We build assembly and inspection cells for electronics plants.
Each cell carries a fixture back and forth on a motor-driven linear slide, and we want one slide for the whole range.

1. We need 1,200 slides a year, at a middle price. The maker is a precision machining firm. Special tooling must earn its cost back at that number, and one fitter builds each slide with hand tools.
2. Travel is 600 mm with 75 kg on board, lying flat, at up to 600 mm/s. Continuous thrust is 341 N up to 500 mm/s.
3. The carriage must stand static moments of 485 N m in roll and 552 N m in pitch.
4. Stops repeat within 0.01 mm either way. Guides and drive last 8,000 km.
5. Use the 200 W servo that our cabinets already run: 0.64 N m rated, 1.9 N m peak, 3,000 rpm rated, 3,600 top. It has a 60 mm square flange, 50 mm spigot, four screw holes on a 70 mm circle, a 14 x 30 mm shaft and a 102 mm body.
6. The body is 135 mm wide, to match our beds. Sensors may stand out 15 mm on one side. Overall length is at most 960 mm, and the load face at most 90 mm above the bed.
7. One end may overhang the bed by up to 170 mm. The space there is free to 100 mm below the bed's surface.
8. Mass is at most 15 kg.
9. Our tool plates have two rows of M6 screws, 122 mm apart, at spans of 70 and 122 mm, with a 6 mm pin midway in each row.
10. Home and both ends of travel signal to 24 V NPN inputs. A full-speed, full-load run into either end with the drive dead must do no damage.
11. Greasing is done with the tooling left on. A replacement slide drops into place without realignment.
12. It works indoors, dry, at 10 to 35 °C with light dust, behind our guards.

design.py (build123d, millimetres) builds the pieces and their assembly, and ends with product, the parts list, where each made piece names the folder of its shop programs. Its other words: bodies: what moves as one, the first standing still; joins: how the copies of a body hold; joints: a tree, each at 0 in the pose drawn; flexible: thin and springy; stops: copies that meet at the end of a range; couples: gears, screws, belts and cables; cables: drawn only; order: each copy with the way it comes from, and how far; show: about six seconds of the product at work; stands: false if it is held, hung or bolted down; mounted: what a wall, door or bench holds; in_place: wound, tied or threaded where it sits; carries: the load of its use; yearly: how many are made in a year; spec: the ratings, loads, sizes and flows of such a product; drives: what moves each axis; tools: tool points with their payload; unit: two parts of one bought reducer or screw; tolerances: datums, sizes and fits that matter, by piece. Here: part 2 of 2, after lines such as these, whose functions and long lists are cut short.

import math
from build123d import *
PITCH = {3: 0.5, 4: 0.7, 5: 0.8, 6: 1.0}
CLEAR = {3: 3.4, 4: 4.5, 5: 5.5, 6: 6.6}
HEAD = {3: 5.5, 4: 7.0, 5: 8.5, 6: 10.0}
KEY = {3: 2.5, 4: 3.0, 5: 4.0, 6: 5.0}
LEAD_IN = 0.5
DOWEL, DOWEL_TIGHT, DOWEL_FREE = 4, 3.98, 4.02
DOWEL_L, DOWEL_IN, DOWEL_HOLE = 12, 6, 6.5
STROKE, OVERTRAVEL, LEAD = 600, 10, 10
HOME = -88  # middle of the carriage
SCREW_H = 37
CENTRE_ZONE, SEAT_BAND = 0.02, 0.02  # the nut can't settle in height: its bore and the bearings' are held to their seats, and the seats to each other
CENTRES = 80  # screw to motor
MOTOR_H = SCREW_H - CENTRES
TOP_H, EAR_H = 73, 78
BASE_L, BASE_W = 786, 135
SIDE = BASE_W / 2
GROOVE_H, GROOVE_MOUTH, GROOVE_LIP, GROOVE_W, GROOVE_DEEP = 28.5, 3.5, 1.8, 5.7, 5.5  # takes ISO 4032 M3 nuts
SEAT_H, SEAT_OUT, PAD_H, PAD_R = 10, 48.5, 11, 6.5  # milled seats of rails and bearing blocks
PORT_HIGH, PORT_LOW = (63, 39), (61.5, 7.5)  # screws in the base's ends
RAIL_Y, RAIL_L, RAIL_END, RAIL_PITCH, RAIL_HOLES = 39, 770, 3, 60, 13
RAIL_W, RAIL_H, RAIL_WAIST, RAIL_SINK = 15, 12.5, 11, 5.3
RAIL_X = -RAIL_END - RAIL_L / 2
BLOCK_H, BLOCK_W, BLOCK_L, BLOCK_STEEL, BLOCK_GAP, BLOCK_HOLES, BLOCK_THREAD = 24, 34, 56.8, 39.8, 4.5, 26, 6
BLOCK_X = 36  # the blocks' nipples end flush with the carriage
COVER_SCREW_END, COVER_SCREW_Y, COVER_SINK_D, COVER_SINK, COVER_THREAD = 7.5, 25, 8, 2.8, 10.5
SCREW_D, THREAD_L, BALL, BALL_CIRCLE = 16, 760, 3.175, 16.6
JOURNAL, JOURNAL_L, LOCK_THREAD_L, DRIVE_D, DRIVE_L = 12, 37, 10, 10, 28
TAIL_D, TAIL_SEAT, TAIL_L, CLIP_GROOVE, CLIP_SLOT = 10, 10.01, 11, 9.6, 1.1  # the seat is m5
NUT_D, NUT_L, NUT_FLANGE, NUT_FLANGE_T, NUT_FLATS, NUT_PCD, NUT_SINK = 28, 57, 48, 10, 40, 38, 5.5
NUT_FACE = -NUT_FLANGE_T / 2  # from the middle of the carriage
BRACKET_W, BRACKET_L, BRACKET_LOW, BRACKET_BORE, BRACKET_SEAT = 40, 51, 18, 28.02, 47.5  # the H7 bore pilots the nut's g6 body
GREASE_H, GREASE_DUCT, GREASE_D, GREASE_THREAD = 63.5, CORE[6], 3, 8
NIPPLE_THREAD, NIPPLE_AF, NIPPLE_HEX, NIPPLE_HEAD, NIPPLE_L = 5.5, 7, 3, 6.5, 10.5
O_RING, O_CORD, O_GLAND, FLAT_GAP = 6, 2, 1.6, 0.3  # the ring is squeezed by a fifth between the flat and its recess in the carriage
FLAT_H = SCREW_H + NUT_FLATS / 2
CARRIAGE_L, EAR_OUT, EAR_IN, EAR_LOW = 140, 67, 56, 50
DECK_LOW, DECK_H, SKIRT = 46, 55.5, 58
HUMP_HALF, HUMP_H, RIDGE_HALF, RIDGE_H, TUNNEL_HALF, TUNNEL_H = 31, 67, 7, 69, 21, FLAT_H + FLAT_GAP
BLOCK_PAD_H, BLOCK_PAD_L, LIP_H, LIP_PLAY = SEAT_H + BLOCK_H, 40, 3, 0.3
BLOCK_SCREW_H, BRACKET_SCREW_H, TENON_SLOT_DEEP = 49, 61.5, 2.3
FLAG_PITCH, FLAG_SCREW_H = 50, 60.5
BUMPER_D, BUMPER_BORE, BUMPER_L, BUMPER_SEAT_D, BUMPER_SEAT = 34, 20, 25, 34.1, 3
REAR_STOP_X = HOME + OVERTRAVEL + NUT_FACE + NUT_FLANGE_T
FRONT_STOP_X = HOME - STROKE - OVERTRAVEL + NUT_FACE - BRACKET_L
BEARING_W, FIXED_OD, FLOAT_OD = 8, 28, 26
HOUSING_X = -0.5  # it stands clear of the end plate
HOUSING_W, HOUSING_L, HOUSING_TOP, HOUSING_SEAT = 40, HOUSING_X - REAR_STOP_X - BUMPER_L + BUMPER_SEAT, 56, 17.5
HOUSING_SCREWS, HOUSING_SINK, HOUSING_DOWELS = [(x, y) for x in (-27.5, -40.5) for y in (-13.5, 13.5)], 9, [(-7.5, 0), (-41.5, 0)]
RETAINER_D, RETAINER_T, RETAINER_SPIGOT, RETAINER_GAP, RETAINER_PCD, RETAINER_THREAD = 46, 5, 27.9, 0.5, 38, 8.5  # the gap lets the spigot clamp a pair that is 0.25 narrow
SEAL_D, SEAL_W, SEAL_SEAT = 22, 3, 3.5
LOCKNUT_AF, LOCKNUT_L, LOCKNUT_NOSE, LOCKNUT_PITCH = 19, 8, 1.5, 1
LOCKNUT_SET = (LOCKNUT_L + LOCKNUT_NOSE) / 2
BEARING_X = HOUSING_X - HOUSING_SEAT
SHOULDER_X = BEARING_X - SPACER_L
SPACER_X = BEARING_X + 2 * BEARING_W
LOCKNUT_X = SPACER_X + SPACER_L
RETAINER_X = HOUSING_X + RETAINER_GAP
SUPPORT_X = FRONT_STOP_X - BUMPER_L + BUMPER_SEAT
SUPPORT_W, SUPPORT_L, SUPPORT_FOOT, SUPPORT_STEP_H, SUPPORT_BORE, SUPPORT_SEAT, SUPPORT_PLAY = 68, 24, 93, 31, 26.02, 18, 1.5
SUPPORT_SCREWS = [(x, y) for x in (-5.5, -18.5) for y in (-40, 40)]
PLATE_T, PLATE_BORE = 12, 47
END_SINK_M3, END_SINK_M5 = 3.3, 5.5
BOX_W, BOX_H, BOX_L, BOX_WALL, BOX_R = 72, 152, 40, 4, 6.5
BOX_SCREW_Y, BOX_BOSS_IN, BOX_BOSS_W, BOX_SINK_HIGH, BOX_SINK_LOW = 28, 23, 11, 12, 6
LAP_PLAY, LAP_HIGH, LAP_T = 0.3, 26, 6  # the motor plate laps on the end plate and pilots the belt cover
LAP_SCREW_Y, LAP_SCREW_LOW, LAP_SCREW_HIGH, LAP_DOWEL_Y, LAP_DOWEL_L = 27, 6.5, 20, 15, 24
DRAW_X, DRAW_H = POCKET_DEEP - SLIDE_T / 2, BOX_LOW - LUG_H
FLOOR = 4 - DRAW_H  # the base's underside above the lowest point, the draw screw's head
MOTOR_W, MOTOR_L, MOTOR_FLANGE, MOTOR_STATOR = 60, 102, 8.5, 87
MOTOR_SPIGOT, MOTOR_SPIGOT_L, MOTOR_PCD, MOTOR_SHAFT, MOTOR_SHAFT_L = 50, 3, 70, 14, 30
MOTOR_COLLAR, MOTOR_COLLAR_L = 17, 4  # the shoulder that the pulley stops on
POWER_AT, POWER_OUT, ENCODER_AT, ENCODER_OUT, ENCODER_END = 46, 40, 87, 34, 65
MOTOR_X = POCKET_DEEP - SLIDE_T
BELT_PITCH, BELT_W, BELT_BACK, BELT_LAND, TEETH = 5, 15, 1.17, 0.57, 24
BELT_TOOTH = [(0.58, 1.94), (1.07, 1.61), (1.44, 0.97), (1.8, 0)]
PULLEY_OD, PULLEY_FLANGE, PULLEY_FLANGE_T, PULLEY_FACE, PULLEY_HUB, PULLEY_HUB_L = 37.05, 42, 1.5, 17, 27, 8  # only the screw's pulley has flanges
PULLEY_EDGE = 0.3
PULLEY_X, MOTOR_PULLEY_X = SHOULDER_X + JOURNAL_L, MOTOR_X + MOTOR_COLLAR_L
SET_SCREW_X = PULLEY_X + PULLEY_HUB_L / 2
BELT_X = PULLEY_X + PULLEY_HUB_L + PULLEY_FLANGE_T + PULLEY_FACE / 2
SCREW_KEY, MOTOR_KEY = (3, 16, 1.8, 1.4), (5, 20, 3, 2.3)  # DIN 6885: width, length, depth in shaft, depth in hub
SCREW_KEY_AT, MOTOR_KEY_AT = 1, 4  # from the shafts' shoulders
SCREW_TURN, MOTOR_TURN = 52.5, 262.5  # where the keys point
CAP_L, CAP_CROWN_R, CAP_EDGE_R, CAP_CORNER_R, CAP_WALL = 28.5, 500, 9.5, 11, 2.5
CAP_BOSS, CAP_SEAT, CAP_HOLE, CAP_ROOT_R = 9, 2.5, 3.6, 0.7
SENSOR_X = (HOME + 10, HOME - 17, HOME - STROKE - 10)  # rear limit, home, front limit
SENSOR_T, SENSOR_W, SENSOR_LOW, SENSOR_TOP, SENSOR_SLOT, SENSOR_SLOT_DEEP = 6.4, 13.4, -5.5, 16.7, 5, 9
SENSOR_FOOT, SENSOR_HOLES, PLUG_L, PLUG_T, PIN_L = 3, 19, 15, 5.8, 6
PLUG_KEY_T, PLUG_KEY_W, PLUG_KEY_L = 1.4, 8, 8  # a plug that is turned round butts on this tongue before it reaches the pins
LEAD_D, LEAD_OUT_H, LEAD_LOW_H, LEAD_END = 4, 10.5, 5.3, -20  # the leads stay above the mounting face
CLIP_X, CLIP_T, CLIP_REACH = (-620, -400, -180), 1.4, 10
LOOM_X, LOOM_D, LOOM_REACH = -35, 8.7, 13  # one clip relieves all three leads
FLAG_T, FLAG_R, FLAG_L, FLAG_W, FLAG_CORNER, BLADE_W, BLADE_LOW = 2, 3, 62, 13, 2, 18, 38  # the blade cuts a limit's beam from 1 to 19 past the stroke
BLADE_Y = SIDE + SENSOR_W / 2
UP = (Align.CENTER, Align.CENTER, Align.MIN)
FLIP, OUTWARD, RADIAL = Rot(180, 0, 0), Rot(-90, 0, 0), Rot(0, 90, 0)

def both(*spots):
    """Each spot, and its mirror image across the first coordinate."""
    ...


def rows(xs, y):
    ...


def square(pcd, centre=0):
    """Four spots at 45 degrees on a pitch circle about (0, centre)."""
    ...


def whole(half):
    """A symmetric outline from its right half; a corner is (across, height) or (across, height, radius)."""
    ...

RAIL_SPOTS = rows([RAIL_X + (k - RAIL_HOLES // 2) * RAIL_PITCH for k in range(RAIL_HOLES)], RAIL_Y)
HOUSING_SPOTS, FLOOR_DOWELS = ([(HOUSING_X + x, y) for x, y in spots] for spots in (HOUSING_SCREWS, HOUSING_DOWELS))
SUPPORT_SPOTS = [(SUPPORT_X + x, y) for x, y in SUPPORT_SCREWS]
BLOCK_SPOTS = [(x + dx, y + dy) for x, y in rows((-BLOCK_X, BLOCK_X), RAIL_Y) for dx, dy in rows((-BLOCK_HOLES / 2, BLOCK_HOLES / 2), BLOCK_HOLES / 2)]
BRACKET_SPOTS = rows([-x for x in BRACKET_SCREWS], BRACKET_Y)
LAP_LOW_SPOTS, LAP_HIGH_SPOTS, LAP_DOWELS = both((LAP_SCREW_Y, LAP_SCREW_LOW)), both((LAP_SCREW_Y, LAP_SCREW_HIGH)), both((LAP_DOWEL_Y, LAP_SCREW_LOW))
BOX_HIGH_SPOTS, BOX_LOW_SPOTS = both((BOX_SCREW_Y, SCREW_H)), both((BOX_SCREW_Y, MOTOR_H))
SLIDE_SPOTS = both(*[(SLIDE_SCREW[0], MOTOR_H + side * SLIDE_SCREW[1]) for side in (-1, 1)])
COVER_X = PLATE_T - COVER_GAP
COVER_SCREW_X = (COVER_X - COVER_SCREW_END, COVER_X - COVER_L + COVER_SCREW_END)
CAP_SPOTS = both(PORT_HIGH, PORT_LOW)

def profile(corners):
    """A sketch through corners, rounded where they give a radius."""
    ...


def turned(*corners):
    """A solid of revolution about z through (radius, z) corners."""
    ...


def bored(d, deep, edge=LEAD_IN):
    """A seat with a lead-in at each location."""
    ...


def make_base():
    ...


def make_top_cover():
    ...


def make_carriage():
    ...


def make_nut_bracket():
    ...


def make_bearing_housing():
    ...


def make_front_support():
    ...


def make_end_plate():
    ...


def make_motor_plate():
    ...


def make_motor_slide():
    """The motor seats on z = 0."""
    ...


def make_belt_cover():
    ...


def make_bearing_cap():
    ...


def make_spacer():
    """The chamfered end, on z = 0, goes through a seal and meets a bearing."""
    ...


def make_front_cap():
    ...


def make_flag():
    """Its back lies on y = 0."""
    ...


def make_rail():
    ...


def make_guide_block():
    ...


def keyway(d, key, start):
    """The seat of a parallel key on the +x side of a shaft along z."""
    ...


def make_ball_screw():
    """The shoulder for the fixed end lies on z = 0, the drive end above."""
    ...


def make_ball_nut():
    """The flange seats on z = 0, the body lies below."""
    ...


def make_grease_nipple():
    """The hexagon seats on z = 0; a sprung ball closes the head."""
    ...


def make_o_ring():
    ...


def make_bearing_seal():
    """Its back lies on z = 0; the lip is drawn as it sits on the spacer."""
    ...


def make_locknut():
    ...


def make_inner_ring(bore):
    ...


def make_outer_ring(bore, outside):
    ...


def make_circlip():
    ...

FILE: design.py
def make_pulley(bore, key, start, flanged):
    """The hub's end, at station start, lies on z = 0; the keyway and one set screw point along x, the other along y."""
    teeth_at = BELT_X - PULLEY_FACE / 2 - start
    length = teeth_at + PULLEY_FACE + PULLEY_FLANGE_T
    with BuildPart() as pulley:
        with Locations((0, 0, teeth_at)):
            Cylinder(PULLEY_OD / 2, length - teeth_at, align=UP)
        if not flanged:  # the belt slides on over this edge
            chamfer(pulley.edges().group_by(Axis.Z)[-1], 1)
        with BuildSketch(Plane.XY.offset(teeth_at)):
            with PolarLocations(PULLEY_OD / 2, TEETH):
                add(profile([(0.3, 1.63), (-2.16, 1.53, 1.48), (-2.16, -1.53, 1.48), (0.3, -1.63)]))
        extrude(amount=length - teeth_at, mode=Mode.SUBTRACT)
        Cylinder(PULLEY_HUB / 2, teeth_at, align=UP)
        if flanged:
            with Locations((0, 0, teeth_at - PULLEY_FLANGE_T), (0, 0, teeth_at + PULLEY_FACE)):
                Cylinder(PULLEY_FLANGE / 2, PULLEY_FLANGE_T, align=UP)
        with Locations(FLIP):  # H7 on an h6 shaft
            bored(bore, length, PULLEY_EDGE)
        with BuildSketch():
            Rectangle(bore / 2 + key[3], key[0], align=(Align.MIN, Align.CENTER))
        extrude(amount=length, mode=Mode.SUBTRACT)
        for way in ((1, 0, 0), (0, 1, 0)):
            with Locations(Plane((0, 0, SET_SCREW_X - start), z_dir=way)):
                Cylinder(2, PULLEY_HUB, align=UP, mode=Mode.SUBTRACT)
    return pulley.part


def make_key(key):
    width, length = key[:2]
    with BuildPart() as bar:
        with BuildSketch():
            SlotOverall(length, width)
        extrude(amount=width)
        chamfer(bar.edges().group_by(Axis.Z)[0] + bar.edges().group_by(Axis.Z)[-1], 0.2)
    return bar.part


def make_belt():
    """Round pulleys at the origin and CENTRES along x."""
    wrap = TEETH * BELT_PITCH / 2
    radius = wrap / math.pi

    def spot(run, out):
        half, run = divmod(run, CENTRES + wrap)
        turn = max(run - CENTRES, 0) / radius
        x, y = min(run, CENTRES) + (radius + out) * math.sin(turn), (radius + out) * math.cos(turn)
        return (CENTRES - x, -y) if half else (x, y)

    tooth = [(-u, deep) for u, deep in reversed(BELT_TOOTH)] + BELT_TOOTH
    with BuildPart() as belt:
        with BuildSketch():
            with Locations((CENTRES / 2, 0)):
                SlotCenterToCenter(CENTRES, 2 * (radius + BELT_BACK))
            Polygon(*[spot((k + 0.5) * BELT_PITCH + u, -BELT_LAND - deep) for k in range(TEETH + 2 * CENTRES // BELT_PITCH) for u, deep in tooth][::-1], align=None, mode=Mode.SUBTRACT)
        extrude(amount=BELT_W / 2, both=True)
    return belt.part


def octagon(width, corner):
    half = width / 2
    return profile(whole([(half - corner, -half), (half, corner - half), (half, half - corner), (half - corner, half)]))


def make_motor_case():
    """The flange seats on z = 0, the body lies below, the leads leave toward -x."""
    with BuildPart() as case:
        with BuildSketch():
            add(octagon(MOTOR_W, 4.5))
            with Locations(*square(MOTOR_PCD)):
                Circle(CLEAR[5] / 2, mode=Mode.SUBTRACT)
        extrude(amount=-MOTOR_FLANGE)
        Cylinder(MOTOR_SPIGOT / 2, MOTOR_SPIGOT_L, align=UP)
        chamfer(case.faces().sort_by(Axis.Z)[-1].edges(), LEAD_IN)
        with BuildSketch(Plane.XY.offset(-MOTOR_FLANGE)):  # stator, fluted for the screws
            add(octagon(MOTOR_W, 14.5))
            with Locations(*square(MOTOR_PCD)):
                Circle(5, mode=Mode.SUBTRACT)
        extrude(amount=MOTOR_FLANGE - MOTOR_STATOR)
        with BuildSketch(Plane.XY.offset(-MOTOR_STATOR)):  # encoder cover
            add(octagon(51, 8.5))
            with Locations(*square(MOTOR_PCD)):
                Circle(5.5, mode=Mode.SUBTRACT)
        extrude(amount=MOTOR_STATOR - MOTOR_L)
        with BuildSketch(Plane.YZ.offset(-ENCODER_OUT)):  # outlet of the encoder lead
            with Locations((0, 7 - ENCODER_AT)):
                RectangleRounded(27, 30, 1)
        extrude(amount=10)
        with Locations(Plane((-MOTOR_W / 2, 0, -POWER_AT), z_dir=(-1, 0, 0))):  # outlet of the power lead
            add(turned((0, 0), (7, 0), (7, 1), (6, 1), (6, POWER_OUT - MOTOR_W / 2 - 1), (5, POWER_OUT - MOTOR_W / 2), (0, POWER_OUT - MOTOR_W / 2)))
        add(rotor_form(0.2), mode=Mode.SUBTRACT)
    return case.part


def rotor_form(play=0.0):
    """Shaft, magnet drum and encoder disc."""
    steps, shaft, top = [(MOTOR_COLLAR / 2, -18), (15, -70), (MOTOR_SHAFT / 2 - 1, -94), (16, -96)], MOTOR_SHAFT / 2, MOTOR_COLLAR_L
    corners = [(0, MOTOR_SHAFT_L), (shaft - LEAD_IN, MOTOR_SHAFT_L), (shaft, MOTOR_SHAFT_L - LEAD_IN), (shaft, top)]
    for k, (radius, end) in enumerate(steps):
        end += -play if k % 2 else play
        corners += [(radius + play, top), (radius + play, end)]
        top = end
    return turned(*corners, (0, top))


def make_motor_rotor():
    with BuildPart() as rotor:
        add(rotor_form())
        add(keyway(MOTOR_SHAFT, MOTOR_KEY, MOTOR_COLLAR_L + MOTOR_KEY_AT), mode=Mode.SUBTRACT)
    return rotor.part


def make_sensor():
    """Its feet lie on y = 0, its screws on z = 0, its slot opens upward."""
    slot = [(SENSOR_W + side * SENSOR_SLOT) / 2 for side in (1, -1)]
    with BuildPart() as sensor:
        with BuildSketch(Plane.YZ):
            Polygon((0, SENSOR_LOW), (SENSOR_W, SENSOR_LOW), (SENSOR_W, SENSOR_TOP), (slot[0] + 1.5, SENSOR_TOP), (slot[0], SENSOR_TOP - 1.5), (slot[0], SENSOR_TOP - SENSOR_SLOT_DEEP),
                    (slot[1], SENSOR_TOP - SENSOR_SLOT_DEEP), (slot[1], SENSOR_TOP - 1.5), (slot[1] - 1.5, SENSOR_TOP), (0, SENSOR_TOP), align=None)
        extrude(amount=SENSOR_T / 2, both=True)
        with BuildSketch(Plane.XZ):
            SlotCenterToCenter(SENSOR_HOLES, 7)
            with Locations(*both((SENSOR_HOLES / 2, 0))):
                Circle(CLEAR[3] / 2, mode=Mode.SUBTRACT)
        extrude(amount=-SENSOR_FOOT)
        with BuildSketch(Plane.XY.offset(SENSOR_LOW)):
            add(sensor_pins())
        extrude(amount=-PIN_L)
        plug_key()
    return sensor.part


def sensor_pins():
    """Plus, light-on select, output and minus."""
    with BuildSketch() as pins:
        with Locations((0, SENSOR_W / 2)):
            with GridLocations(1, 2.54, 1, 4):
                Rectangle(0.6, 0.8)
    return pins.sketch


def plug_key(play=0.0, mode=Mode.ADD):
    """The tongue beside the sensor's pins; with play, its groove in the plug."""
    with Locations((-SENSOR_T / 2, SENSOR_W / 2, SENSOR_LOW)):
        Box(PLUG_KEY_T + play, PLUG_KEY_W + 2 * play, PLUG_KEY_L + 5 * play, align=(Align.MIN, Align.CENTER, Align.MAX), mode=mode)


def make_sensor_plug():
    with BuildPart() as plug:
        with BuildSketch(Plane.XY.offset(SENSOR_LOW)):
            with Locations((0, SENSOR_W / 2)):
                RectangleRounded(PLUG_T, SENSOR_W - 0.4, 1)
        extrude(amount=-PLUG_L)
        chamfer(plug.faces().sort_by(Axis.Z)[0].edges(), 0.6)
        with BuildSketch(Plane.XY.offset(SENSOR_LOW)):
            add(sensor_pins())
        extrude(amount=-PIN_L - 1, mode=Mode.SUBTRACT)
        plug_key(0.1, Mode.SUBTRACT)
    return plug.part


def make_cable_clip(bore, reach):
    """The lower leg lies on z = 0, the lead runs along y, the screw stands at +x."""
    loop = bore / 2 + CLIP_T
    with BuildPart() as clip:
        with BuildSketch(Plane.XZ):
            with Locations((0, loop)):
                Circle(loop)
            Rectangle(reach + 4, SENSOR_FOOT, align=Align.MIN)
            with Locations((0, loop)):
                Circle(bore / 2, mode=Mode.SUBTRACT)
        extrude(amount=4, both=True)
        fillet(clip.edges().filter_by(Axis.Z).group_by(Axis.X)[-1], 3)
        with Locations((reach, 0)):
            Hole(CLEAR[3] / 2)
    return clip.part


def make_bumper():
    with BuildPart() as bumper:
        Cylinder(BUMPER_D / 2, BUMPER_L, align=UP)
        chamfer(bumper.edges().filter_by(GeomType.CIRCLE), LEAD_IN)
        Hole(BUMPER_BORE / 2)
    return bumper.part


# ======== Standard fasteners


def socket_screw(m, length, head, key, deep):
    """A shank under a head given as (radius, z) corners from the shank up, with a hexagon socket."""
    tip = 0.12 * m
    with BuildPart() as screw:
        add(turned((0, -length), (m / 2 - tip, -length), (m / 2, tip - length), *head, (0, head[-1][1])))
        with BuildSketch(Plane.XY.offset(head[-1][1])):
            RegularPolygon(key / 2, 6, major_radius=False)
        extrude(amount=-deep, mode=Mode.SUBTRACT)
    return screw.part


def make_cap_screw(m, length):
    r = HEAD[m] / 2
    return socket_screw(m, length, [(m / 2, 0), (r, 0), (r, 0.9 * m), (0.9 * r, m)], KEY[m], 0.55 * m)


def make_button_screw(m, length):
    r, h = 0.95 * m, 0.55 * m
    return socket_screw(m, length, [(m / 2, 0), (r, 0), (r, 0.15 * h), (0.9 * r, 0.4 * h), (0.7 * r, 0.75 * h), (0.42 * r, h)], {3: 2, 5: 3}[m], 0.6 * h)


def make_low_screw(m, length):
    r, h = HEAD[m] / 2, 0.7 * m
    return socket_screw(m, length, [(m / 2, 0), (r, 0), (r, 0.85 * h), (0.88 * r, h)], KEY[m - 1], 0.8 * h)


def make_washer_screw(m, length, washer=1):
    """A cap screw with a captive flat washer, whose underside lies on z = 0."""
    r = HEAD[m] / 2
    return socket_screw(m, length - washer, [(m / 2, 0), (m, 0), (m, washer), (r, washer), (r, washer + 0.9 * m), (0.9 * r, washer + m)], KEY[m], 0.55 * m)


def make_set_screw(m, length):
    return socket_screw(m, length, [(m / 2, 0)], m / 2, 0.4 * m)


def make_nut(m, flats, high):
    with BuildPart() as nut:
        with BuildSketch():
            RegularPolygon(flats / 2, 6, major_radius=False)
        extrude(amount=high)
        Cone(0.475 * flats + math.sqrt(3) * high, 0.475 * flats, high, align=UP, mode=Mode.INTERSECT)
        Hole(m / 2)
    return nut.part


def make_dowel(length):
    with BuildPart() as pin:
        Cylinder(DOWEL / 2, length, align=UP)
        chamfer(pin.edges().filter_by(GeomType.CIRCLE), 0.4)
    return pin.part


# ======== Places


def at(x, y=0.0, h=0.0):
    return Pos(x, y, FLOOR + h)


def along(x, y=0.0, h=0.0, turn=0.0):
    """Stands a lying piece up, with its z toward the motor end."""
    return at(x, y, h) * Plane.YZ.location * Rot(0, 0, turn)


def spot(x, y=0.0, h=0.0):
    return [x, y, FLOOR + h]


if __name__ == "__main__":
    rail, block, dowel, long_dowel = make_rail(), make_guide_block(), make_dowel(DOWEL_L), make_dowel(LAP_DOWEL_L)
    m3x10, m3x16, m4x12, m4x16, m4x20, m4x35, m5x12, m5x16, m5x30, m6x30, m6x45 = (
        make_cap_screw(*size) for size in ((3, 10), (3, 16), (4, 12), (4, 16), (4, 20), (4, 35), (5, 12), (5, 16), (5, 30), (6, 30), (6, 45)))
    cover_screw, flag_screw, groove_screw, set_screw = make_low_screw(4, 10), make_button_screw(5, 10), make_button_screw(3, 8), make_set_screw(4, 4)
    groove_nut, slide_screw = make_nut(3, 5.5, 2.4), make_washer_screw(5, 16)
    inner_ring, outer_ring, spacer, seal = make_inner_ring(JOURNAL), make_outer_ring(JOURNAL, FIXED_OD), make_spacer(), make_bearing_seal()
    sensor, plug, clip, bumper = make_sensor(), make_sensor_plug(), make_cable_clip(LEAD_D, CLIP_REACH), make_bumper()

    nut_x, tail_x = HOME + NUT_FACE, SHOULDER_X - THREAD_L - BEARING_W
    groove_xs = [x + side * SENSOR_HOLES / 2 for x in SENSOR_X for side in (1, -1)] + [*CLIP_X, LOOM_X]
    screw_hub, motor_hub = along(PULLEY_X, 0, SCREW_H, SCREW_TURN), along(MOTOR_PULLEY_X, 0, MOTOR_H, MOTOR_TURN)
    set_screws = [along(SET_SCREW_X, 0, h, key_turn + turn) * Pos(d / 2 + proud + 4, 0, 0) * RADIAL
                  for h, key_turn, d, key in ((SCREW_H, SCREW_TURN, DRIVE_D, SCREW_KEY), (MOTOR_H, MOTOR_TURN, MOTOR_SHAFT, MOTOR_KEY)) for turn, proud in ((0, key[0] - key[2]), (90, 0))]
    locknut = along(LOCKNUT_X, 0, SCREW_H)

    assembly = Compound(children=[
        at(0) * make_base(),  # Base-1
        at(COVER_X) * make_top_cover(),  # Top cover-1
        *[at(x, y, TOP_H - COVER_SINK) * cover_screw for x, y in rows(COVER_SCREW_X, COVER_SCREW_Y)],  # Cover screw
        at(-BASE_L) * make_front_cap(),  # Front cap-1
        *[along(-BASE_L - CAP_SEAT, y, h) * FLIP * m3x10 for y, h in CAP_SPOTS],  # Front cap screw
        *[at(RAIL_X, y, SEAT_H) * rail for y in (-RAIL_Y, RAIL_Y)],  # Rail
        *[at(x, y, SEAT_H + RAIL_H - RAIL_SINK) * m4x16 for x, y in RAIL_SPOTS],  # Rail screw
        *[at(HOME + x, y, SEAT_H) * Rot(0, 0, 180 * (x < 0)) * block for x, y in rows((-BLOCK_X, BLOCK_X), RAIL_Y)],  # Guide block
        at(HOME) * make_carriage(),  # Carriage-1
        *[at(HOME + x, y, BLOCK_SCREW_H) * m4x20 for x, y in BLOCK_SPOTS],  # Block screw
        along(nut_x) * make_nut_bracket(),  # Nut bracket-1
        *[at(nut_x + x, y, BRACKET_SCREW_H) * m5x12 for x, y in BRACKET_SPOTS],  # Bracket screw
        along(nut_x, 0, SCREW_H) * make_ball_nut(),  # Ball nut-1
        *[along(nut_x + NUT_FLANGE_T - NUT_SINK, y, h) * m5x16 for y, h in square(NUT_PCD, SCREW_H)],  # Nut screw
        at(HOME, 0, FLAT_H + O_GLAND / 2) * make_o_ring(),  # Port seal-1
        along(HOME - CARRIAGE_L / 2, 0, GREASE_H) * FLIP * make_grease_nipple(),  # Grease nipple-1
        along(HOME + CARRIAGE_L / 2, 0, GREASE_H) * make_set_screw(6, 6),  # Duct plug-1
        along(SHOULDER_X, 0, SCREW_H, SCREW_TURN) * make_ball_screw(),  # Ball screw-1
        along(HOUSING_X) * make_bearing_housing(),  # Bearing housing-1
        *[at(x, y, HOUSING_TOP - HOUSING_SINK) * m6x45 for x, y in HOUSING_SPOTS],  # Housing screw
        *[along(BEARING_X + k * BEARING_W, 0, SCREW_H) * inner_ring for k in (0, 1)],  # Thrust bearing inner ring
        *[along(BEARING_X + k * BEARING_W, 0, SCREW_H) * outer_ring for k in (0, 1)],  # Thrust bearing outer ring
        along(RETAINER_X, 0, SCREW_H) * make_bearing_cap(),  # Bearing cap-1
        *[along(RETAINER_X + RETAINER_T, y, h) * m4x12 for y, h in square(RETAINER_PCD, SCREW_H)],  # Bearing cap screw
        along(BEARING_X - SEAL_SEAT, 0, SCREW_H) * seal,  # Bearing seal-1
        along(SPACER_X + SEAL_SEAT, 0, SCREW_H) * FLIP * seal,  # Bearing seal-2
        along(BEARING_X, 0, SCREW_H) * FLIP * spacer,  # Spacer-1
        along(SPACER_X, 0, SCREW_H) * spacer,  # Spacer-2
        locknut * make_locknut(),  # Locknut-1
        locknut * Pos(0, JOURNAL / 2 + 4, LOCKNUT_SET) * OUTWARD * make_set_screw(3, 4),  # Locknut set screw-1
        along(SUPPORT_X) * make_front_support(),  # Front support-1
        along(tail_x, 0, SCREW_H) * make_inner_ring(TAIL_D),  # Front bearing inner ring-1
        along(tail_x, 0, SCREW_H) * make_outer_ring(TAIL_D, FLOAT_OD),  # Front bearing outer ring-1
        along(tail_x - CLIP_SLOT + 0.05, 0, SCREW_H) * make_circlip(),  # Circlip-1
        *[at(x, y, SUPPORT_STEP_H) * m6x30 for x, y in SUPPORT_SPOTS],  # Support screw
        *[at(x, y, PAD_H - DOWEL_IN) * dowel for x, y in FLOOR_DOWELS],  # Support dowel
        *[along(x, 0, SCREW_H) * bumper for x in (REAR_STOP_X, FRONT_STOP_X - BUMPER_L)],  # Bumper
        along(0) * make_end_plate(),  # End plate-1
        *[along(-DOWEL_IN, y, h) * long_dowel for y, h in LAP_DOWELS],  # Plate dowel
        *[along(PLATE_T - END_SINK_M3, y, h) * m3x16 for y, h in both(PORT_HIGH)],  # Wall screw
        *[along(PLATE_T - END_SINK_M5, y, h) * m5x16 for y, h in both(PORT_LOW)],  # Plate screw
        along(0) * make_motor_plate(),  # Motor plate-1
        *[along(PLATE_T + LAP_T, y, h) * m5x16 for y, h in LAP_HIGH_SPOTS],  # Plate screw
        *[along(PLATE_T + LAP_T, y, h) * m5x30 for y, h in LAP_LOW_SPOTS],  # Long plate screw
        along(MOTOR_X) * make_motor_slide(),  # Motor slide-1
        *[along(PLATE_T + LAP_T, y, h) * slide_screw for y, h in SLIDE_SPOTS],  # Slide screw
        at(DRAW_X, 0, DRAW_H) * FLIP * m4x12,  # Draw screw-1
        along(MOTOR_X, 0, MOTOR_H) * make_motor_case(),  # Motor case-1
        along(MOTOR_X, 0, MOTOR_H, MOTOR_TURN) * make_motor_rotor(),  # Motor rotor-1
        *[along(MOTOR_X - MOTOR_FLANGE, y, h) * FLIP * m5x16 for y, h in square(MOTOR_PCD, MOTOR_H)],  # Motor screw
        screw_hub * Pos(DRIVE_D / 2 - SCREW_KEY[2], 0, SCREW_KEY_AT + SCREW_KEY[1] / 2) * RADIAL * make_key(SCREW_KEY),  # Screw key-1
        motor_hub * Pos(MOTOR_SHAFT / 2 - MOTOR_KEY[2], 0, MOTOR_KEY_AT + MOTOR_KEY[1] / 2) * RADIAL * make_key(MOTOR_KEY),  # Motor key-1
        screw_hub * make_pulley(DRIVE_D, SCREW_KEY, PULLEY_X, True),  # Screw pulley-1
        motor_hub * make_pulley(MOTOR_SHAFT, MOTOR_KEY, MOTOR_PULLEY_X, False),  # Motor pulley-1
        *[place * set_screw for place in set_screws],  # Pulley set screw
        along(BELT_X, 0, MOTOR_H, 90) * make_belt(),  # Belt-1
        along(PLATE_T) * make_belt_cover(),  # Belt cover-1
        *[along(PLATE_T + BOX_L - sink, y, h) * m4x35 for spots, sink in ((BOX_HIGH_SPOTS, BOX_SINK_HIGH), (BOX_LOW_SPOTS, BOX_SINK_LOW)) for y, h in spots],  # Belt cover screw
        at(HOME, EAR_OUT) * make_flag(),  # Flag-1
        *[at(HOME + x, EAR_OUT + FLAG_T, h) * OUTWARD * flag_screw for x, h in both((FLAG_PITCH / 2, FLAG_SCREW_H))],  # Flag screw
        *[at(x, SIDE, GROOVE_H) * sensor for x in SENSOR_X],  # Sensor
        *[at(x, SIDE, GROOVE_H) * plug for x in SENSOR_X],  # Sensor plug
        *[at(x, SIDE, GROOVE_H - CLIP_REACH) * OUTWARD * Rot(0, 0, -90) * clip for x in CLIP_X],  # Cable clip
        at(LOOM_X, SIDE, GROOVE_H - LOOM_REACH) * OUTWARD * Rot(0, 0, -90) * make_cable_clip(LOOM_D, LOOM_REACH),  # Loom clip-1
        *[at(x, SIDE + SENSOR_FOOT, GROOVE_H) * OUTWARD * groove_screw for x in groove_xs],  # Groove screw
        *[at(x, SIDE - GROOVE_LIP, GROOVE_H) * OUTWARD * FLIP * groove_nut for x in groove_xs],  # Groove nut
    ])


def copies(name, last, first=1):
    return [f"{name}-{k}" for k in range(first, last + 1)]


def made(name, material, finish):
    return {name: {"folder": name.lower().replace(" ", "_"), "material": material, "finish": finish}}


def thread(d, pitch, start, end, male=False):
    return {"male": male, "d": d, "pitch": pitch, "from": list(start), "to": list(end)}


def pulley(bore, key, start, form, grams):
    h = SET_SCREW_X - start
    return {"bought": f"timing pulley HTD 5M, 24 teeth, 15 mm belt, {form}, bore {bore} H7, keyway", "material": "aluminium 6061", "finish": "aluminium", "grams": grams,
            "threads": [thread(4, PITCH[4], (bore / 2 + key[3], 0, h), (PULLEY_HUB / 2, 0, h)), thread(4, PITCH[4], (0, bore / 2, h), (0, PULLEY_HUB / 2, h))]}


def centred(seat_h, screw, bore, z):
    """A lying block's bore, which passes station z, held to the face at seat_h that the block is bolted by; screw: a hole in that face."""
    centre, (station, across) = [0, SCREW_H, z], screw
    return {"datums": [[0, seat_h, z], centre, [across, seat_h + math.copysign(2, SCREW_H - seat_h), station]],
            "features": [{"at": centre, "d": bore, "size": "H7", "position": CENTRE_ZONE}]}


def put(names, way, travel):
    return {"put": [names] if isinstance(names, str) else names, "from": way, "travel": travel}


def radial(turn):
    return [0, math.cos(math.radians(turn)), math.sin(math.radians(turn))]


def sensor_lead(x, place, *way):
    """From a sensor's plug along the far wall, by the spots of its way, to its place in the loom clip (an angle)."""
    _, out, up = ((LOOM_D - LEAD_D) / 2 * part for part in radial(place))
    loom = [(run, SIDE + CLIP_T + LOOM_D / 2 + out, GROOVE_H - LOOM_REACH + up) for run in (LOOM_X - 5, LEAD_END)]
    return {"d": LEAD_D, "finish": "black rubber", "through": [["frame", spot(*p), REAR] for p in ((x + PLUG_T / 2, BLADE_Y, LEAD_OUT_H), *way, *loom)]}


def under_plug(x, side):
    return [(x + end * PLUG_T / 2, BLADE_Y + side, LEAD_LOW_H) for end in (-1, 1)]


PROFILE, PLATE, ANODISED = "aluminium 6063-T6", "aluminium 6061-T6", "anodised aluminium"
GUIDE = "profile rail and carriage 15 x 12.5, low blocks, accuracy class H, 770 long, 7.8 kN"  # a matched set, its height within 0.03 either way
BALL_SCREW = "ball screw and nut 16 x 10, C7, thread 760 long, 10.8 kN, 1.5% preload by oversize balls, end-deflector returns for 4000 rpm, counterbored flange with M6 grease port"  # the nut has no axial play
THRUST_BEARING = "angular contact ball bearing 7001, 12 x 28 x 8, matched pair"
FRONT_BEARING = "deep groove ball bearing 6000-2Z/C3, 10 x 26 x 8, two shields, greased for life"  # its m5 seat takes up part of the C3 clearance
SERVO = "AC servo motor 220 V 200 W, 60 frame, 0.64 N m, 3000 rpm rated, 3600 top, 17-bit encoder"
ABOVE, BELOW, REAR, FRONT, FAR, NEAR = [0, 0, 1], [0, 0, -1], [1, 0, 0], [-1, 0, 0], [0, 1, 0], [0, -1, 0]
RATED_THRUST = 341  # 0.64 N m x 2 pi / 10 mm at 85%; three times that at the motor's peak
PAYLOAD, STOP_FORCE, ROLL, NOD = 736, 7700, 485e3, 552e3  # N; static moments in N mm

product = {
    "name": "Ball screw slide, 135 wide, 600 stroke, motor underneath",
    "yearly": 1200,
    "pieces": {
        **made("Base", PROFILE, ANODISED), **made("Top cover", PROFILE, ANODISED), **made("Carriage", PROFILE, ANODISED),
        **made("Nut bracket", PLATE, ANODISED), **made("Bearing housing", PLATE, ANODISED), **made("Front support", PLATE, ANODISED),
        **made("End plate", PLATE, ANODISED), **made("Motor plate", PLATE, ANODISED), **made("Motor slide", PLATE, ANODISED), **made("Belt cover", PLATE, ANODISED),
        **made("Bearing cap", "steel C45", "blackened steel"), **made("Spacer", "steel C45", "blackened steel"),
        **made("Front cap", "ABS", "#6c6c64 plastic"), **made("Flag", "structural steel S355", "zinc steel"),
        "Rail": {"bought": GUIDE, "material": "bearing steel", "finish": "ground steel", "grams": 960},
        "Guide block": {"bought": GUIDE, "material": "bearing steel", "finish": "ground steel", "grams": 150,
                        "threads": [thread(4, PITCH[4], (x, y, BLOCK_H), (x, y, BLOCK_H - BLOCK_THREAD)) for x, y in rows((-BLOCK_HOLES / 2, BLOCK_HOLES / 2), BLOCK_HOLES / 2)]},
        "Ball screw": {"bought": BALL_SCREW, "material": "bearing steel", "finish": "bright steel", "grams": 1170,
                       "threads": [thread(SCREW_D, LEAD, (0, 0, 0), (0, 0, -THREAD_L), True), thread(JOURNAL, LOCKNUT_PITCH, (0, 0, JOURNAL_L), (0, 0, JOURNAL_L - LOCK_THREAD_L), True)]},
        "Ball nut": {"bought": BALL_SCREW, "material": "bearing steel", "finish": "grey steel", "grams": 241, "threads": [thread(SCREW_D, LEAD, (0, 0, NUT_FLANGE_T), (0, 0, NUT_FLANGE_T - NUT_L))]},
        "Grease nipple": {"bought": "grease nipple M6, DIN 71412 A, straight", "material": "zinc steel", "finish": "zinc steel", "grams": 3.1, "threads": [thread(6, PITCH[6], (0, 0, 0), (0, 0, -NIPPLE_THREAD), True)]},
        "Duct plug": {"bought": "hexagon socket plug M6 x 6, precoated with thread sealant", "material": "steel", "finish": "blackened steel", "grams": 1, "threads": [thread(6, PITCH[6], (0, 0, 0), (0, 0, -6), True)]},
        "Port seal": {"bought": "ORING 6x2", "material": "rubber NBR"},
        "Bearing seal": {"bought": "rotary shaft seal 16 x 22 x 3, one lip without a spring, for grease, NBR", "material": "rubber NBR", "finish": "black rubber", "grams": 1.2},
        "Locknut": {"bought": "precision lock nut M12 x 1 for ball screws, 19 across flats, face ground square to its thread", "material": "steel C45", "finish": "blackened steel", "grams": 11,
                    "threads": [thread(JOURNAL, LOCKNUT_PITCH, (0, 0, 0), (0, 0, LOCKNUT_L)), thread(3, PITCH[3], (0, JOURNAL / 2, LOCKNUT_SET), (0, LOCKNUT_AF / 2, LOCKNUT_SET))]},
        "Thrust bearing inner ring": {"bought": THRUST_BEARING, "material": "bearing steel", "finish": "ground steel", "grams": 7},
        "Thrust bearing outer ring": {"bought": THRUST_BEARING, "material": "bearing steel", "finish": "ground steel", "grams": 16},
        "Front bearing inner ring": {"bought": FRONT_BEARING, "material": "bearing steel", "finish": "ground steel", "grams": 6},
        "Front bearing outer ring": {"bought": FRONT_BEARING, "material": "bearing steel", "finish": "ground steel", "grams": 14},
        "Circlip": {"bought": "shaft circlip DIN 471 10 x 1, groove 9.6 x 1.1", "material": "spring steel", "finish": "blackened spring steel", "grams": 0.43, "flexible": True},
        "Motor case": {"bought": SERVO, "material": "aluminium", "finish": "black paint", "grams": 770},
        "Motor rotor": {"bought": SERVO, "material": "steel", "finish": "bright steel", "grams": 280},
        "Screw pulley": pulley(DRIVE_D, SCREW_KEY, PULLEY_X, "two flanges", 62),
        "Motor pulley": pulley(MOTOR_SHAFT, MOTOR_KEY, MOTOR_PULLEY_X, "no flanges", 56),
        "Belt": {"bought": "timing belt round-tooth 5 mm, 15 wide, endless, 280 long, 56 teeth", "material": "rubber", "finish": "black rubber", "grams": 14, "flexible": True},

        "Screw key": {"bought": "parallel key DIN6885 A 3 x 3 x 16, steel C45", "material": "steel C45", "finish": "bright steel", "grams": 1.1},
        "Motor key": {"bought": "parallel key DIN6885 A 5 x 5 x 20, steel C45", "material": "steel C45", "finish": "bright steel", "grams": 3.7},
        "Bumper": {"bought": "urethane rubber ring bumper 34 x 20 x 25, 90 Shore A", "material": "rubber", "finish": "black rubber", "grams": 17},
        "Sensor": {"bought": "slotted optical sensor, 5 mm slot, 5 to 24 V, NPN 100 mA", "material": "PBT", "finish": "dark grey plastic", "grams": 2.4},
        "Sensor plug": {"bought": "keyed 4-pin sensor plug, angled, with 2 m lead", "material": "PA66", "finish": "dark grey plastic", "grams": 2},
        "Cable clip": {"bought": "nylon P-clip 4 mm, 8 wide, M3, black", "material": "PA6", "finish": "black plastic", "grams": 0.5},
        "Loom clip": {"bought": "nylon P-clip 8 to 9 mm, 8 wide, M3, black", "material": "PA6", "finish": "black plastic", "grams": 0.7},
        "Slide screw": {"bought": "socket cap screw M5 x 16 with a captive flat washer, class 10.9", "material": "steel", "finish": "blackened steel", "grams": 4.4, "threads": [thread(5, PITCH[5], (0, 0, 0), (0, 0, -15), True)]},
        "Cover screw": {"bought": "low head socket cap screw M4 x 10, DIN 7984, A2", "material": "stainless steel", "finish": "stainless steel", "grams": 1.6, "threads": [thread(4, PITCH[4], (0, 0, 0), (0, 0, -10), True)]},
        "Front cap screw": {"bought": "ISO4762 M3x10"}, "Rail screw": {"bought": "ISO4762 M4x16"},
        "Block screw": {"bought": "ISO4762 M4x20"}, "Bracket screw": {"bought": "ISO4762 M5x12"}, "Nut screw": {"bought": "ISO4762 M5x16"},
        "Bearing cap screw": {"bought": "ISO4762 M4x12"}, "Housing screw": {"bought": "ISO4762 M6x45"}, "Support screw": {"bought": "ISO4762 M6x30"}, "Wall screw": {"bought": "ISO4762 M3x16"},
        "Plate screw": {"bought": "ISO4762 M5x16"}, "Long plate screw": {"bought": "ISO4762 M5x30"}, "Motor screw": {"bought": "ISO4762 M5x16", "finish": "black steel"}, "Draw screw": {"bought": "ISO4762 M4x12"},
        "Belt cover screw": {"bought": "ISO4762 M4x35"}, "Flag screw": {"bought": "ISO7380 M5x10"}, "Groove screw": {"bought": "ISO7380 M3x8"}, "Groove nut": {"bought": "ISO4032 M3"},
        "Locknut set screw": {"bought": "socket set screw M3 x 4 with a brass tip", "material": "steel", "finish": "blackened steel", "grams": 0.17, "threads": [thread(3, PITCH[3], (0, 0, 0), (0, 0, -4), True)]},
        "Pulley set screw": {"bought": "ISO4026 M4x4"},
        "Support dowel": {"bought": "ISO2338 4x12"}, "Plate dowel": {"bought": "ISO2338 4x24"},
    },
    "bodies": {
        "frame": ["Base-1"],
        "carriage": ["Carriage-1", "Nut bracket-1", "Ball nut-1", "Flag-1", *copies("Guide block", 4), *copies("Block screw", 16), *copies("Bracket screw", 4),
                     "Port seal-1", "Grease nipple-1", "Duct plug-1", *copies("Nut screw", 4), *copies("Flag screw", 2)],
        "screw": ["Ball screw-1", *copies("Thrust bearing inner ring", 2), *copies("Spacer", 2), "Locknut-1", "Locknut set screw-1", "Front bearing inner ring-1", "Circlip-1",
                  "Screw key-1", "Screw pulley-1", *copies("Pulley set screw", 2)],
        "rotor": ["Motor rotor-1", "Motor key-1", "Motor pulley-1", *copies("Pulley set screw", 4, 3)],
    },
    "joins": [
        *[[pin, "Base-1", "press"] for pin in copies("Support dowel", 2) + copies("Plate dowel", 2)],
        ["Bearing seal-1", "Bearing housing-1", "press"], ["Bearing seal-2", "Bearing cap-1", "press"],
        ["Bumper-1", "Bearing housing-1", "glue"], ["Bumper-2", "Front support-1", "glue"],
        ["Sensor-2", "Base-1", "glue"],  # home stays where it was gauged from the base's 6 H7 hole
        ["Front bearing inner ring-1", "Ball screw-1", "press"],
        *[[f"Sensor plug-{k}", f"Sensor-{k}", "press"] for k in (1, 2, 3)],  # pushed on by hand and held by its contacts
    ],
    "joints": [
        {"name": "travel", "type": "slide", "on": "frame", "moves": "carriage", "at": spot(HOME, 0, SCREW_H), "axis": FRONT, "range": [-OVERTRAVEL, STROKE + OVERTRAVEL]},  # bumper to bumper; the limits trip 1 past the stroke
        {"name": "screw", "type": "hinge", "on": "frame", "moves": "screw", "at": spot(SHOULDER_X, 0, SCREW_H), "axis": REAR},
        {"name": "motor", "type": "hinge", "on": "frame", "moves": "rotor", "at": spot(MOTOR_X, 0, MOTOR_H), "axis": REAR},
    ],
    "stops": [{"joint": "travel", "at": -OVERTRAVEL, "between": ["Ball nut-1", "Bumper-1"]}, {"joint": "travel", "at": STROKE + OVERTRAVEL, "between": ["Nut bracket-1", "Bumper-2"]}],
    "couples": [
        {"follows": "screw", "drive": "travel", "ratio": 360 / LEAD, "between": ["Ball screw-1", "Ball nut-1"], "unit": True},
        {"follows": "motor", "drive": "screw", "between": ["Motor pulley-1", "Screw pulley-1"], "belt": "Belt-1"},
    ],
    "drives": [{"joint": "travel", "by": ["Motor case-1", "Motor rotor-1"], "rated": RATED_THRUST, "peak": 3 * RATED_THRUST, "speed": 600, "brake": False}],
    "tools": [{"on": "Carriage-1", "at": spot(HOME, 0, EAR_H), "payload_kg": 75}],
    # Supply rails, all from the control cabinet:
    #   220 V three-phase from the servo drive, 1.6 A rated, 4.9 A peak: motor U, V, W and earth, by the power lead (4 x 0.75 mm2)
    #   5 V, 0.2 A from the servo drive: encoder, by the encoder lead, which also carries its serial line
    #   24 V, 0.4 A from the controller: rear limit, home and front limit sensors, each by its own four-core lead to an NPN input
    # All leads run on to the cabinet; the motor's are drawn as stubs, the sensors' as far as the loom clip
    # The limits conduct while lit, so a broken lead stops travel. A limit makes the drive brake at peak torque, which takes half of the top speed's energy before the bumper.
    # The cabinet's stop button is a category 1 stop: the drive brakes at peak torque (75 kg from 600 mm/s in 19 mm and 0.07 s), and a timed safety relay cuts it off after 0.2 s.
    # Cut off, tripped or without supply, the drive's dynamic brake relay shorts the motor's windings through the power lead, so that the load doesn't coast.
    # The cabinet holds the breaker and fuses; the motor's case, the only part with mains in it, has its own earth core.
    # There is no holding brake, so this version is mounted flat or on a wall. The side slots are open: the machine that it is built into guards them.
    "cables": [
        {"d": 6, "finish": "black rubber", "through": [["frame", spot(MOTOR_X - POWER_AT, -y, MOTOR_H), NEAR] for y in (POWER_OUT, POWER_OUT + 3)]},
        {"d": 6.5, "finish": "black rubber", "through": [["frame", spot(MOTOR_X - ENCODER_AT, -y, MOTOR_H), NEAR] for y in (ENCODER_OUT, ENCODER_END)]},
        sensor_lead(SENSOR_X[0], 90),
        sensor_lead(SENSOR_X[1], 330, *under_plug(SENSOR_X[0], 1.3)),
        sensor_lead(SENSOR_X[2], 210, *[(x, SIDE + CLIP_T + LEAD_D / 2, GROOVE_H - CLIP_REACH) for x in CLIP_X], *under_plug(SENSOR_X[1], -3.2), *under_plug(SENSOR_X[0], -3.2)),
    ],
    "order": [  # screws go in with medium thread locker, but for those that pass through plastic
        {"put": ["Base-1"]},
        put(copies("Support dowel", 2), ABOVE, 50),
        put(copies("Groove nut", 10), FRONT, BASE_L),
        put(copies("Rail", 2), ABOVE, 50),
        put(copies("Rail screw", 26), ABOVE, 50),
        put(["Guide block-1", "Guide block-3"], REAR, 170),
        put(["Guide block-2", "Guide block-4"], REAR, 100),
        {"group": "cap", "steps": [{"put": ["Bearing cap-1"]}, put("Bearing seal-2", FRONT, 10)]},
        {"group": "fixed end", "steps": [
            {"put": ["Bearing housing-1"]},
            put("Bumper-1", FRONT, 10),
            put("Bearing seal-1", REAR, 30),
            put(["Thrust bearing inner ring-1", "Thrust bearing outer ring-1"], REAR, 30),
            put(["Thrust bearing inner ring-2", "Thrust bearing outer ring-2"], REAR, 30),
            put("@cap", REAR, 20),
            put(copies("Bearing cap screw", 4), REAR, 25)]},
        {"group": "floating end", "steps": [{"put": ["Front support-1"]}, put("Bumper-2", REAR, 10)]},
        {"group": "screw", "steps": [
            {"put": ["Ball screw-1", "Ball nut-1"]},
            put("Nut bracket-1", FRONT, BASE_L),
            put(copies("Nut screw", 4), REAR, 30),  # tightened here for good: the bracket's bore centres the nut
            put("Spacer-1", REAR, 70),
            put("@fixed end", REAR, 125),
            put("Spacer-2", REAR, 50),
            put("Locknut-1", REAR, 45),
            put("Locknut set screw-1", ABOVE, 25),
            put("@floating end", FRONT, 50),
            put(["Front bearing inner ring-1", "Front bearing outer ring-1"], FRONT, 25),  # a sleeve presses on the inner ring alone; the outer one slides in its seat
            put("Circlip-1", FRONT, 15)]},
        put("@screw", ABOVE, 60),  # only the housing goes on dowels
        put(copies("Housing screw", 4), ABOVE, 60),
        {"group": "carriage", "steps": [{"put": ["Carriage-1"]}, put("Grease nipple-1", FRONT, 15), put("Duct plug-1", REAR, 15), put("Port seal-1", BELOW, 30)]},
        put("@carriage", ABOVE, 50),
        put(copies("Block screw", 16), ABOVE, 55),
        put(copies("Bracket screw", 4), ABOVE, 35),  # at home, where the fixed end has set the bracket in line
        put(copies("Support screw", 4), ABOVE, 70),  # with the carriage run to the front, where the nut has set the support in line
        put(copies("Plate dowel", 2), REAR, 20),
        put("End plate-1", REAR, 55),
        put(copies("Wall screw", 2) + copies("Plate screw", 2), REAR, 30),
        put("Motor plate-1", REAR, 30),
        put(copies("Plate screw", 4, 3) + copies("Long plate screw", 2), REAR, 40),
        put("Screw key-1", radial(SCREW_TURN), 15),
        put("Screw pulley-1", REAR, 35),
        put("Pulley set screw-1", radial(SCREW_TURN), 15),
        put("Pulley set screw-2", radial(SCREW_TURN + 90), 15),
        {"group": "motor", "steps": [
            {"put": ["Motor case-1", "Motor rotor-1"]},
            put("Motor key-1", radial(MOTOR_TURN), 15),
            put("Motor slide-1", REAR, 35),
            put(copies("Motor screw", 4), FRONT, 130),
            put("Motor pulley-1", REAR, 35),
            put("Pulley set screw-3", radial(MOTOR_TURN), 15),
            put("Pulley set screw-4", radial(MOTOR_TURN + 90), 15)]},
        put("@motor", FRONT, 45),
        put(["Slide screw-1", "Slide screw-4"], REAR, 35),  # snug, with the slide at the top of its pocket
        {"put": ["Belt-1"], "in_place": "wound"},  # an endless belt, hooked over the flanged pulley and slid on to the plain one
        put("Draw screw-1", BELOW, 20),
        put(["Slide screw-2", "Slide screw-3"], REAR, 35),  # now all four are tightened, beside the belt
        put("Belt cover-1", REAR, 40),
        put(copies("Belt cover screw", 4), REAR, 50),
        put(copies("Sensor", 3) + copies("Cable clip", 3) + ["Loom clip-1"], FAR, 25),
        put(copies("Groove screw", 10), FAR, 25),
        put(copies("Sensor plug", 3), BELOW, 25),
        put("Flag-1", ABOVE, 45),
        put(copies("Flag screw", 2), FAR, 20),  # now the home sensor is set to the gauged carriage, tightened, and glued along its edges
        put("Top cover-1", ABOVE, 25),  # to grease the blocks, it draws out forward from under a load once the front cap is off
        put(copies("Cover screw", 4), ABOVE, 20),
        put("Front cap-1", FRONT, 35),
        put(copies("Front cap screw", 4), FRONT, 40),
    ],
    "show": [
        {"move": {"travel": STROKE}, "seconds": 1.6},
        {"move": {"travel": 0.6 * STROKE}, "seconds": 0.9},
        {"move": {"travel": 0.75 * STROKE}, "seconds": 0.6},
        {"move": {"travel": 0.25 * STROKE}, "seconds": 1.0},
        {"move": {"travel": 0.4 * STROKE}, "seconds": 0.6},
        {"move": {"travel": 0}, "seconds": 1.2},
    ],
    "tolerances": {  # these and the guides' class set the nut's height against the two bearings
        "Base": {"datums": [[HOUSING_X - HOUSING_L / 2, 0, PAD_H], *[[x, y, DOWEL_IN] for x, y in FLOOR_DOWELS]], "features": [{"at": [HOME + BLOCK_X, -RAIL_Y, SEAT_H], "place": SEAT_BAND}]},
        "Carriage": {"datums": [[NUT_FACE - NUT_FLANGE_T, 0, TUNNEL_H], *[[*BLOCK_SPOTS[k], DECK_LOW] for k in (0, -1)]],
                     "features": [{"at": [x, y, BLOCK_PAD_H], "place": SEAT_BAND} for x, y in rows((-BLOCK_X, BLOCK_X), RAIL_Y)]},
        "Nut bracket": centred(TUNNEL_H, BRACKET_SPOTS[0], BRACKET_BORE, -NUT_FLANGE_T),
        "Bearing housing": centred(PAD_H, HOUSING_DOWELS[1], FIXED_OD, -2 * BEARING_W),
        "Front support": centred(SEAT_H, SUPPORT_SCREWS[0], SUPPORT_BORE, -SUPPORT_L / 2),
    },
    "carries": [{"on": ["Carriage-1"], "newtons": PAYLOAD}],
    "stands": False,
    "mounted": ["Base-1"],
    "spec": {
        "size": [BASE_L + CAP_L + PLATE_T + BOX_L, None, FLOOR + EAR_H],
        "grams": 13000,
        "work": [{"drive": "motor", "by": "motor", "out": "travel", "travel": STROKE, "newtons": RATED_THRUST, "rated": 640}],
        "loads": [  # the motor's peak; the payload held out to the static moments in roll and in pitch; an unbraked run into each bumper
            {"on": "Carriage-1", "newtons": 3 * RATED_THRUST, "way": REAR, "at": spot(HOME, 0, EAR_H)},
            {"on": "Carriage-1", "newtons": PAYLOAD, "way": BELOW, "at": spot(HOME, -ROLL / PAYLOAD, EAR_H)},
            {"on": "Carriage-1", "newtons": PAYLOAD, "way": BELOW, "at": spot(HOME - NOD / PAYLOAD, 0, EAR_H)},
            {"on": "Bearing housing-1", "newtons": STOP_FORCE, "way": REAR, "at": spot(REAR_STOP_X + BUMPER_L, 0, SCREW_H)},
            {"on": "Front support-1", "newtons": STOP_FORCE, "way": FRONT, "at": spot(FRONT_STOP_X - BUMPER_L, 0, SCREW_H)}],
    },
}
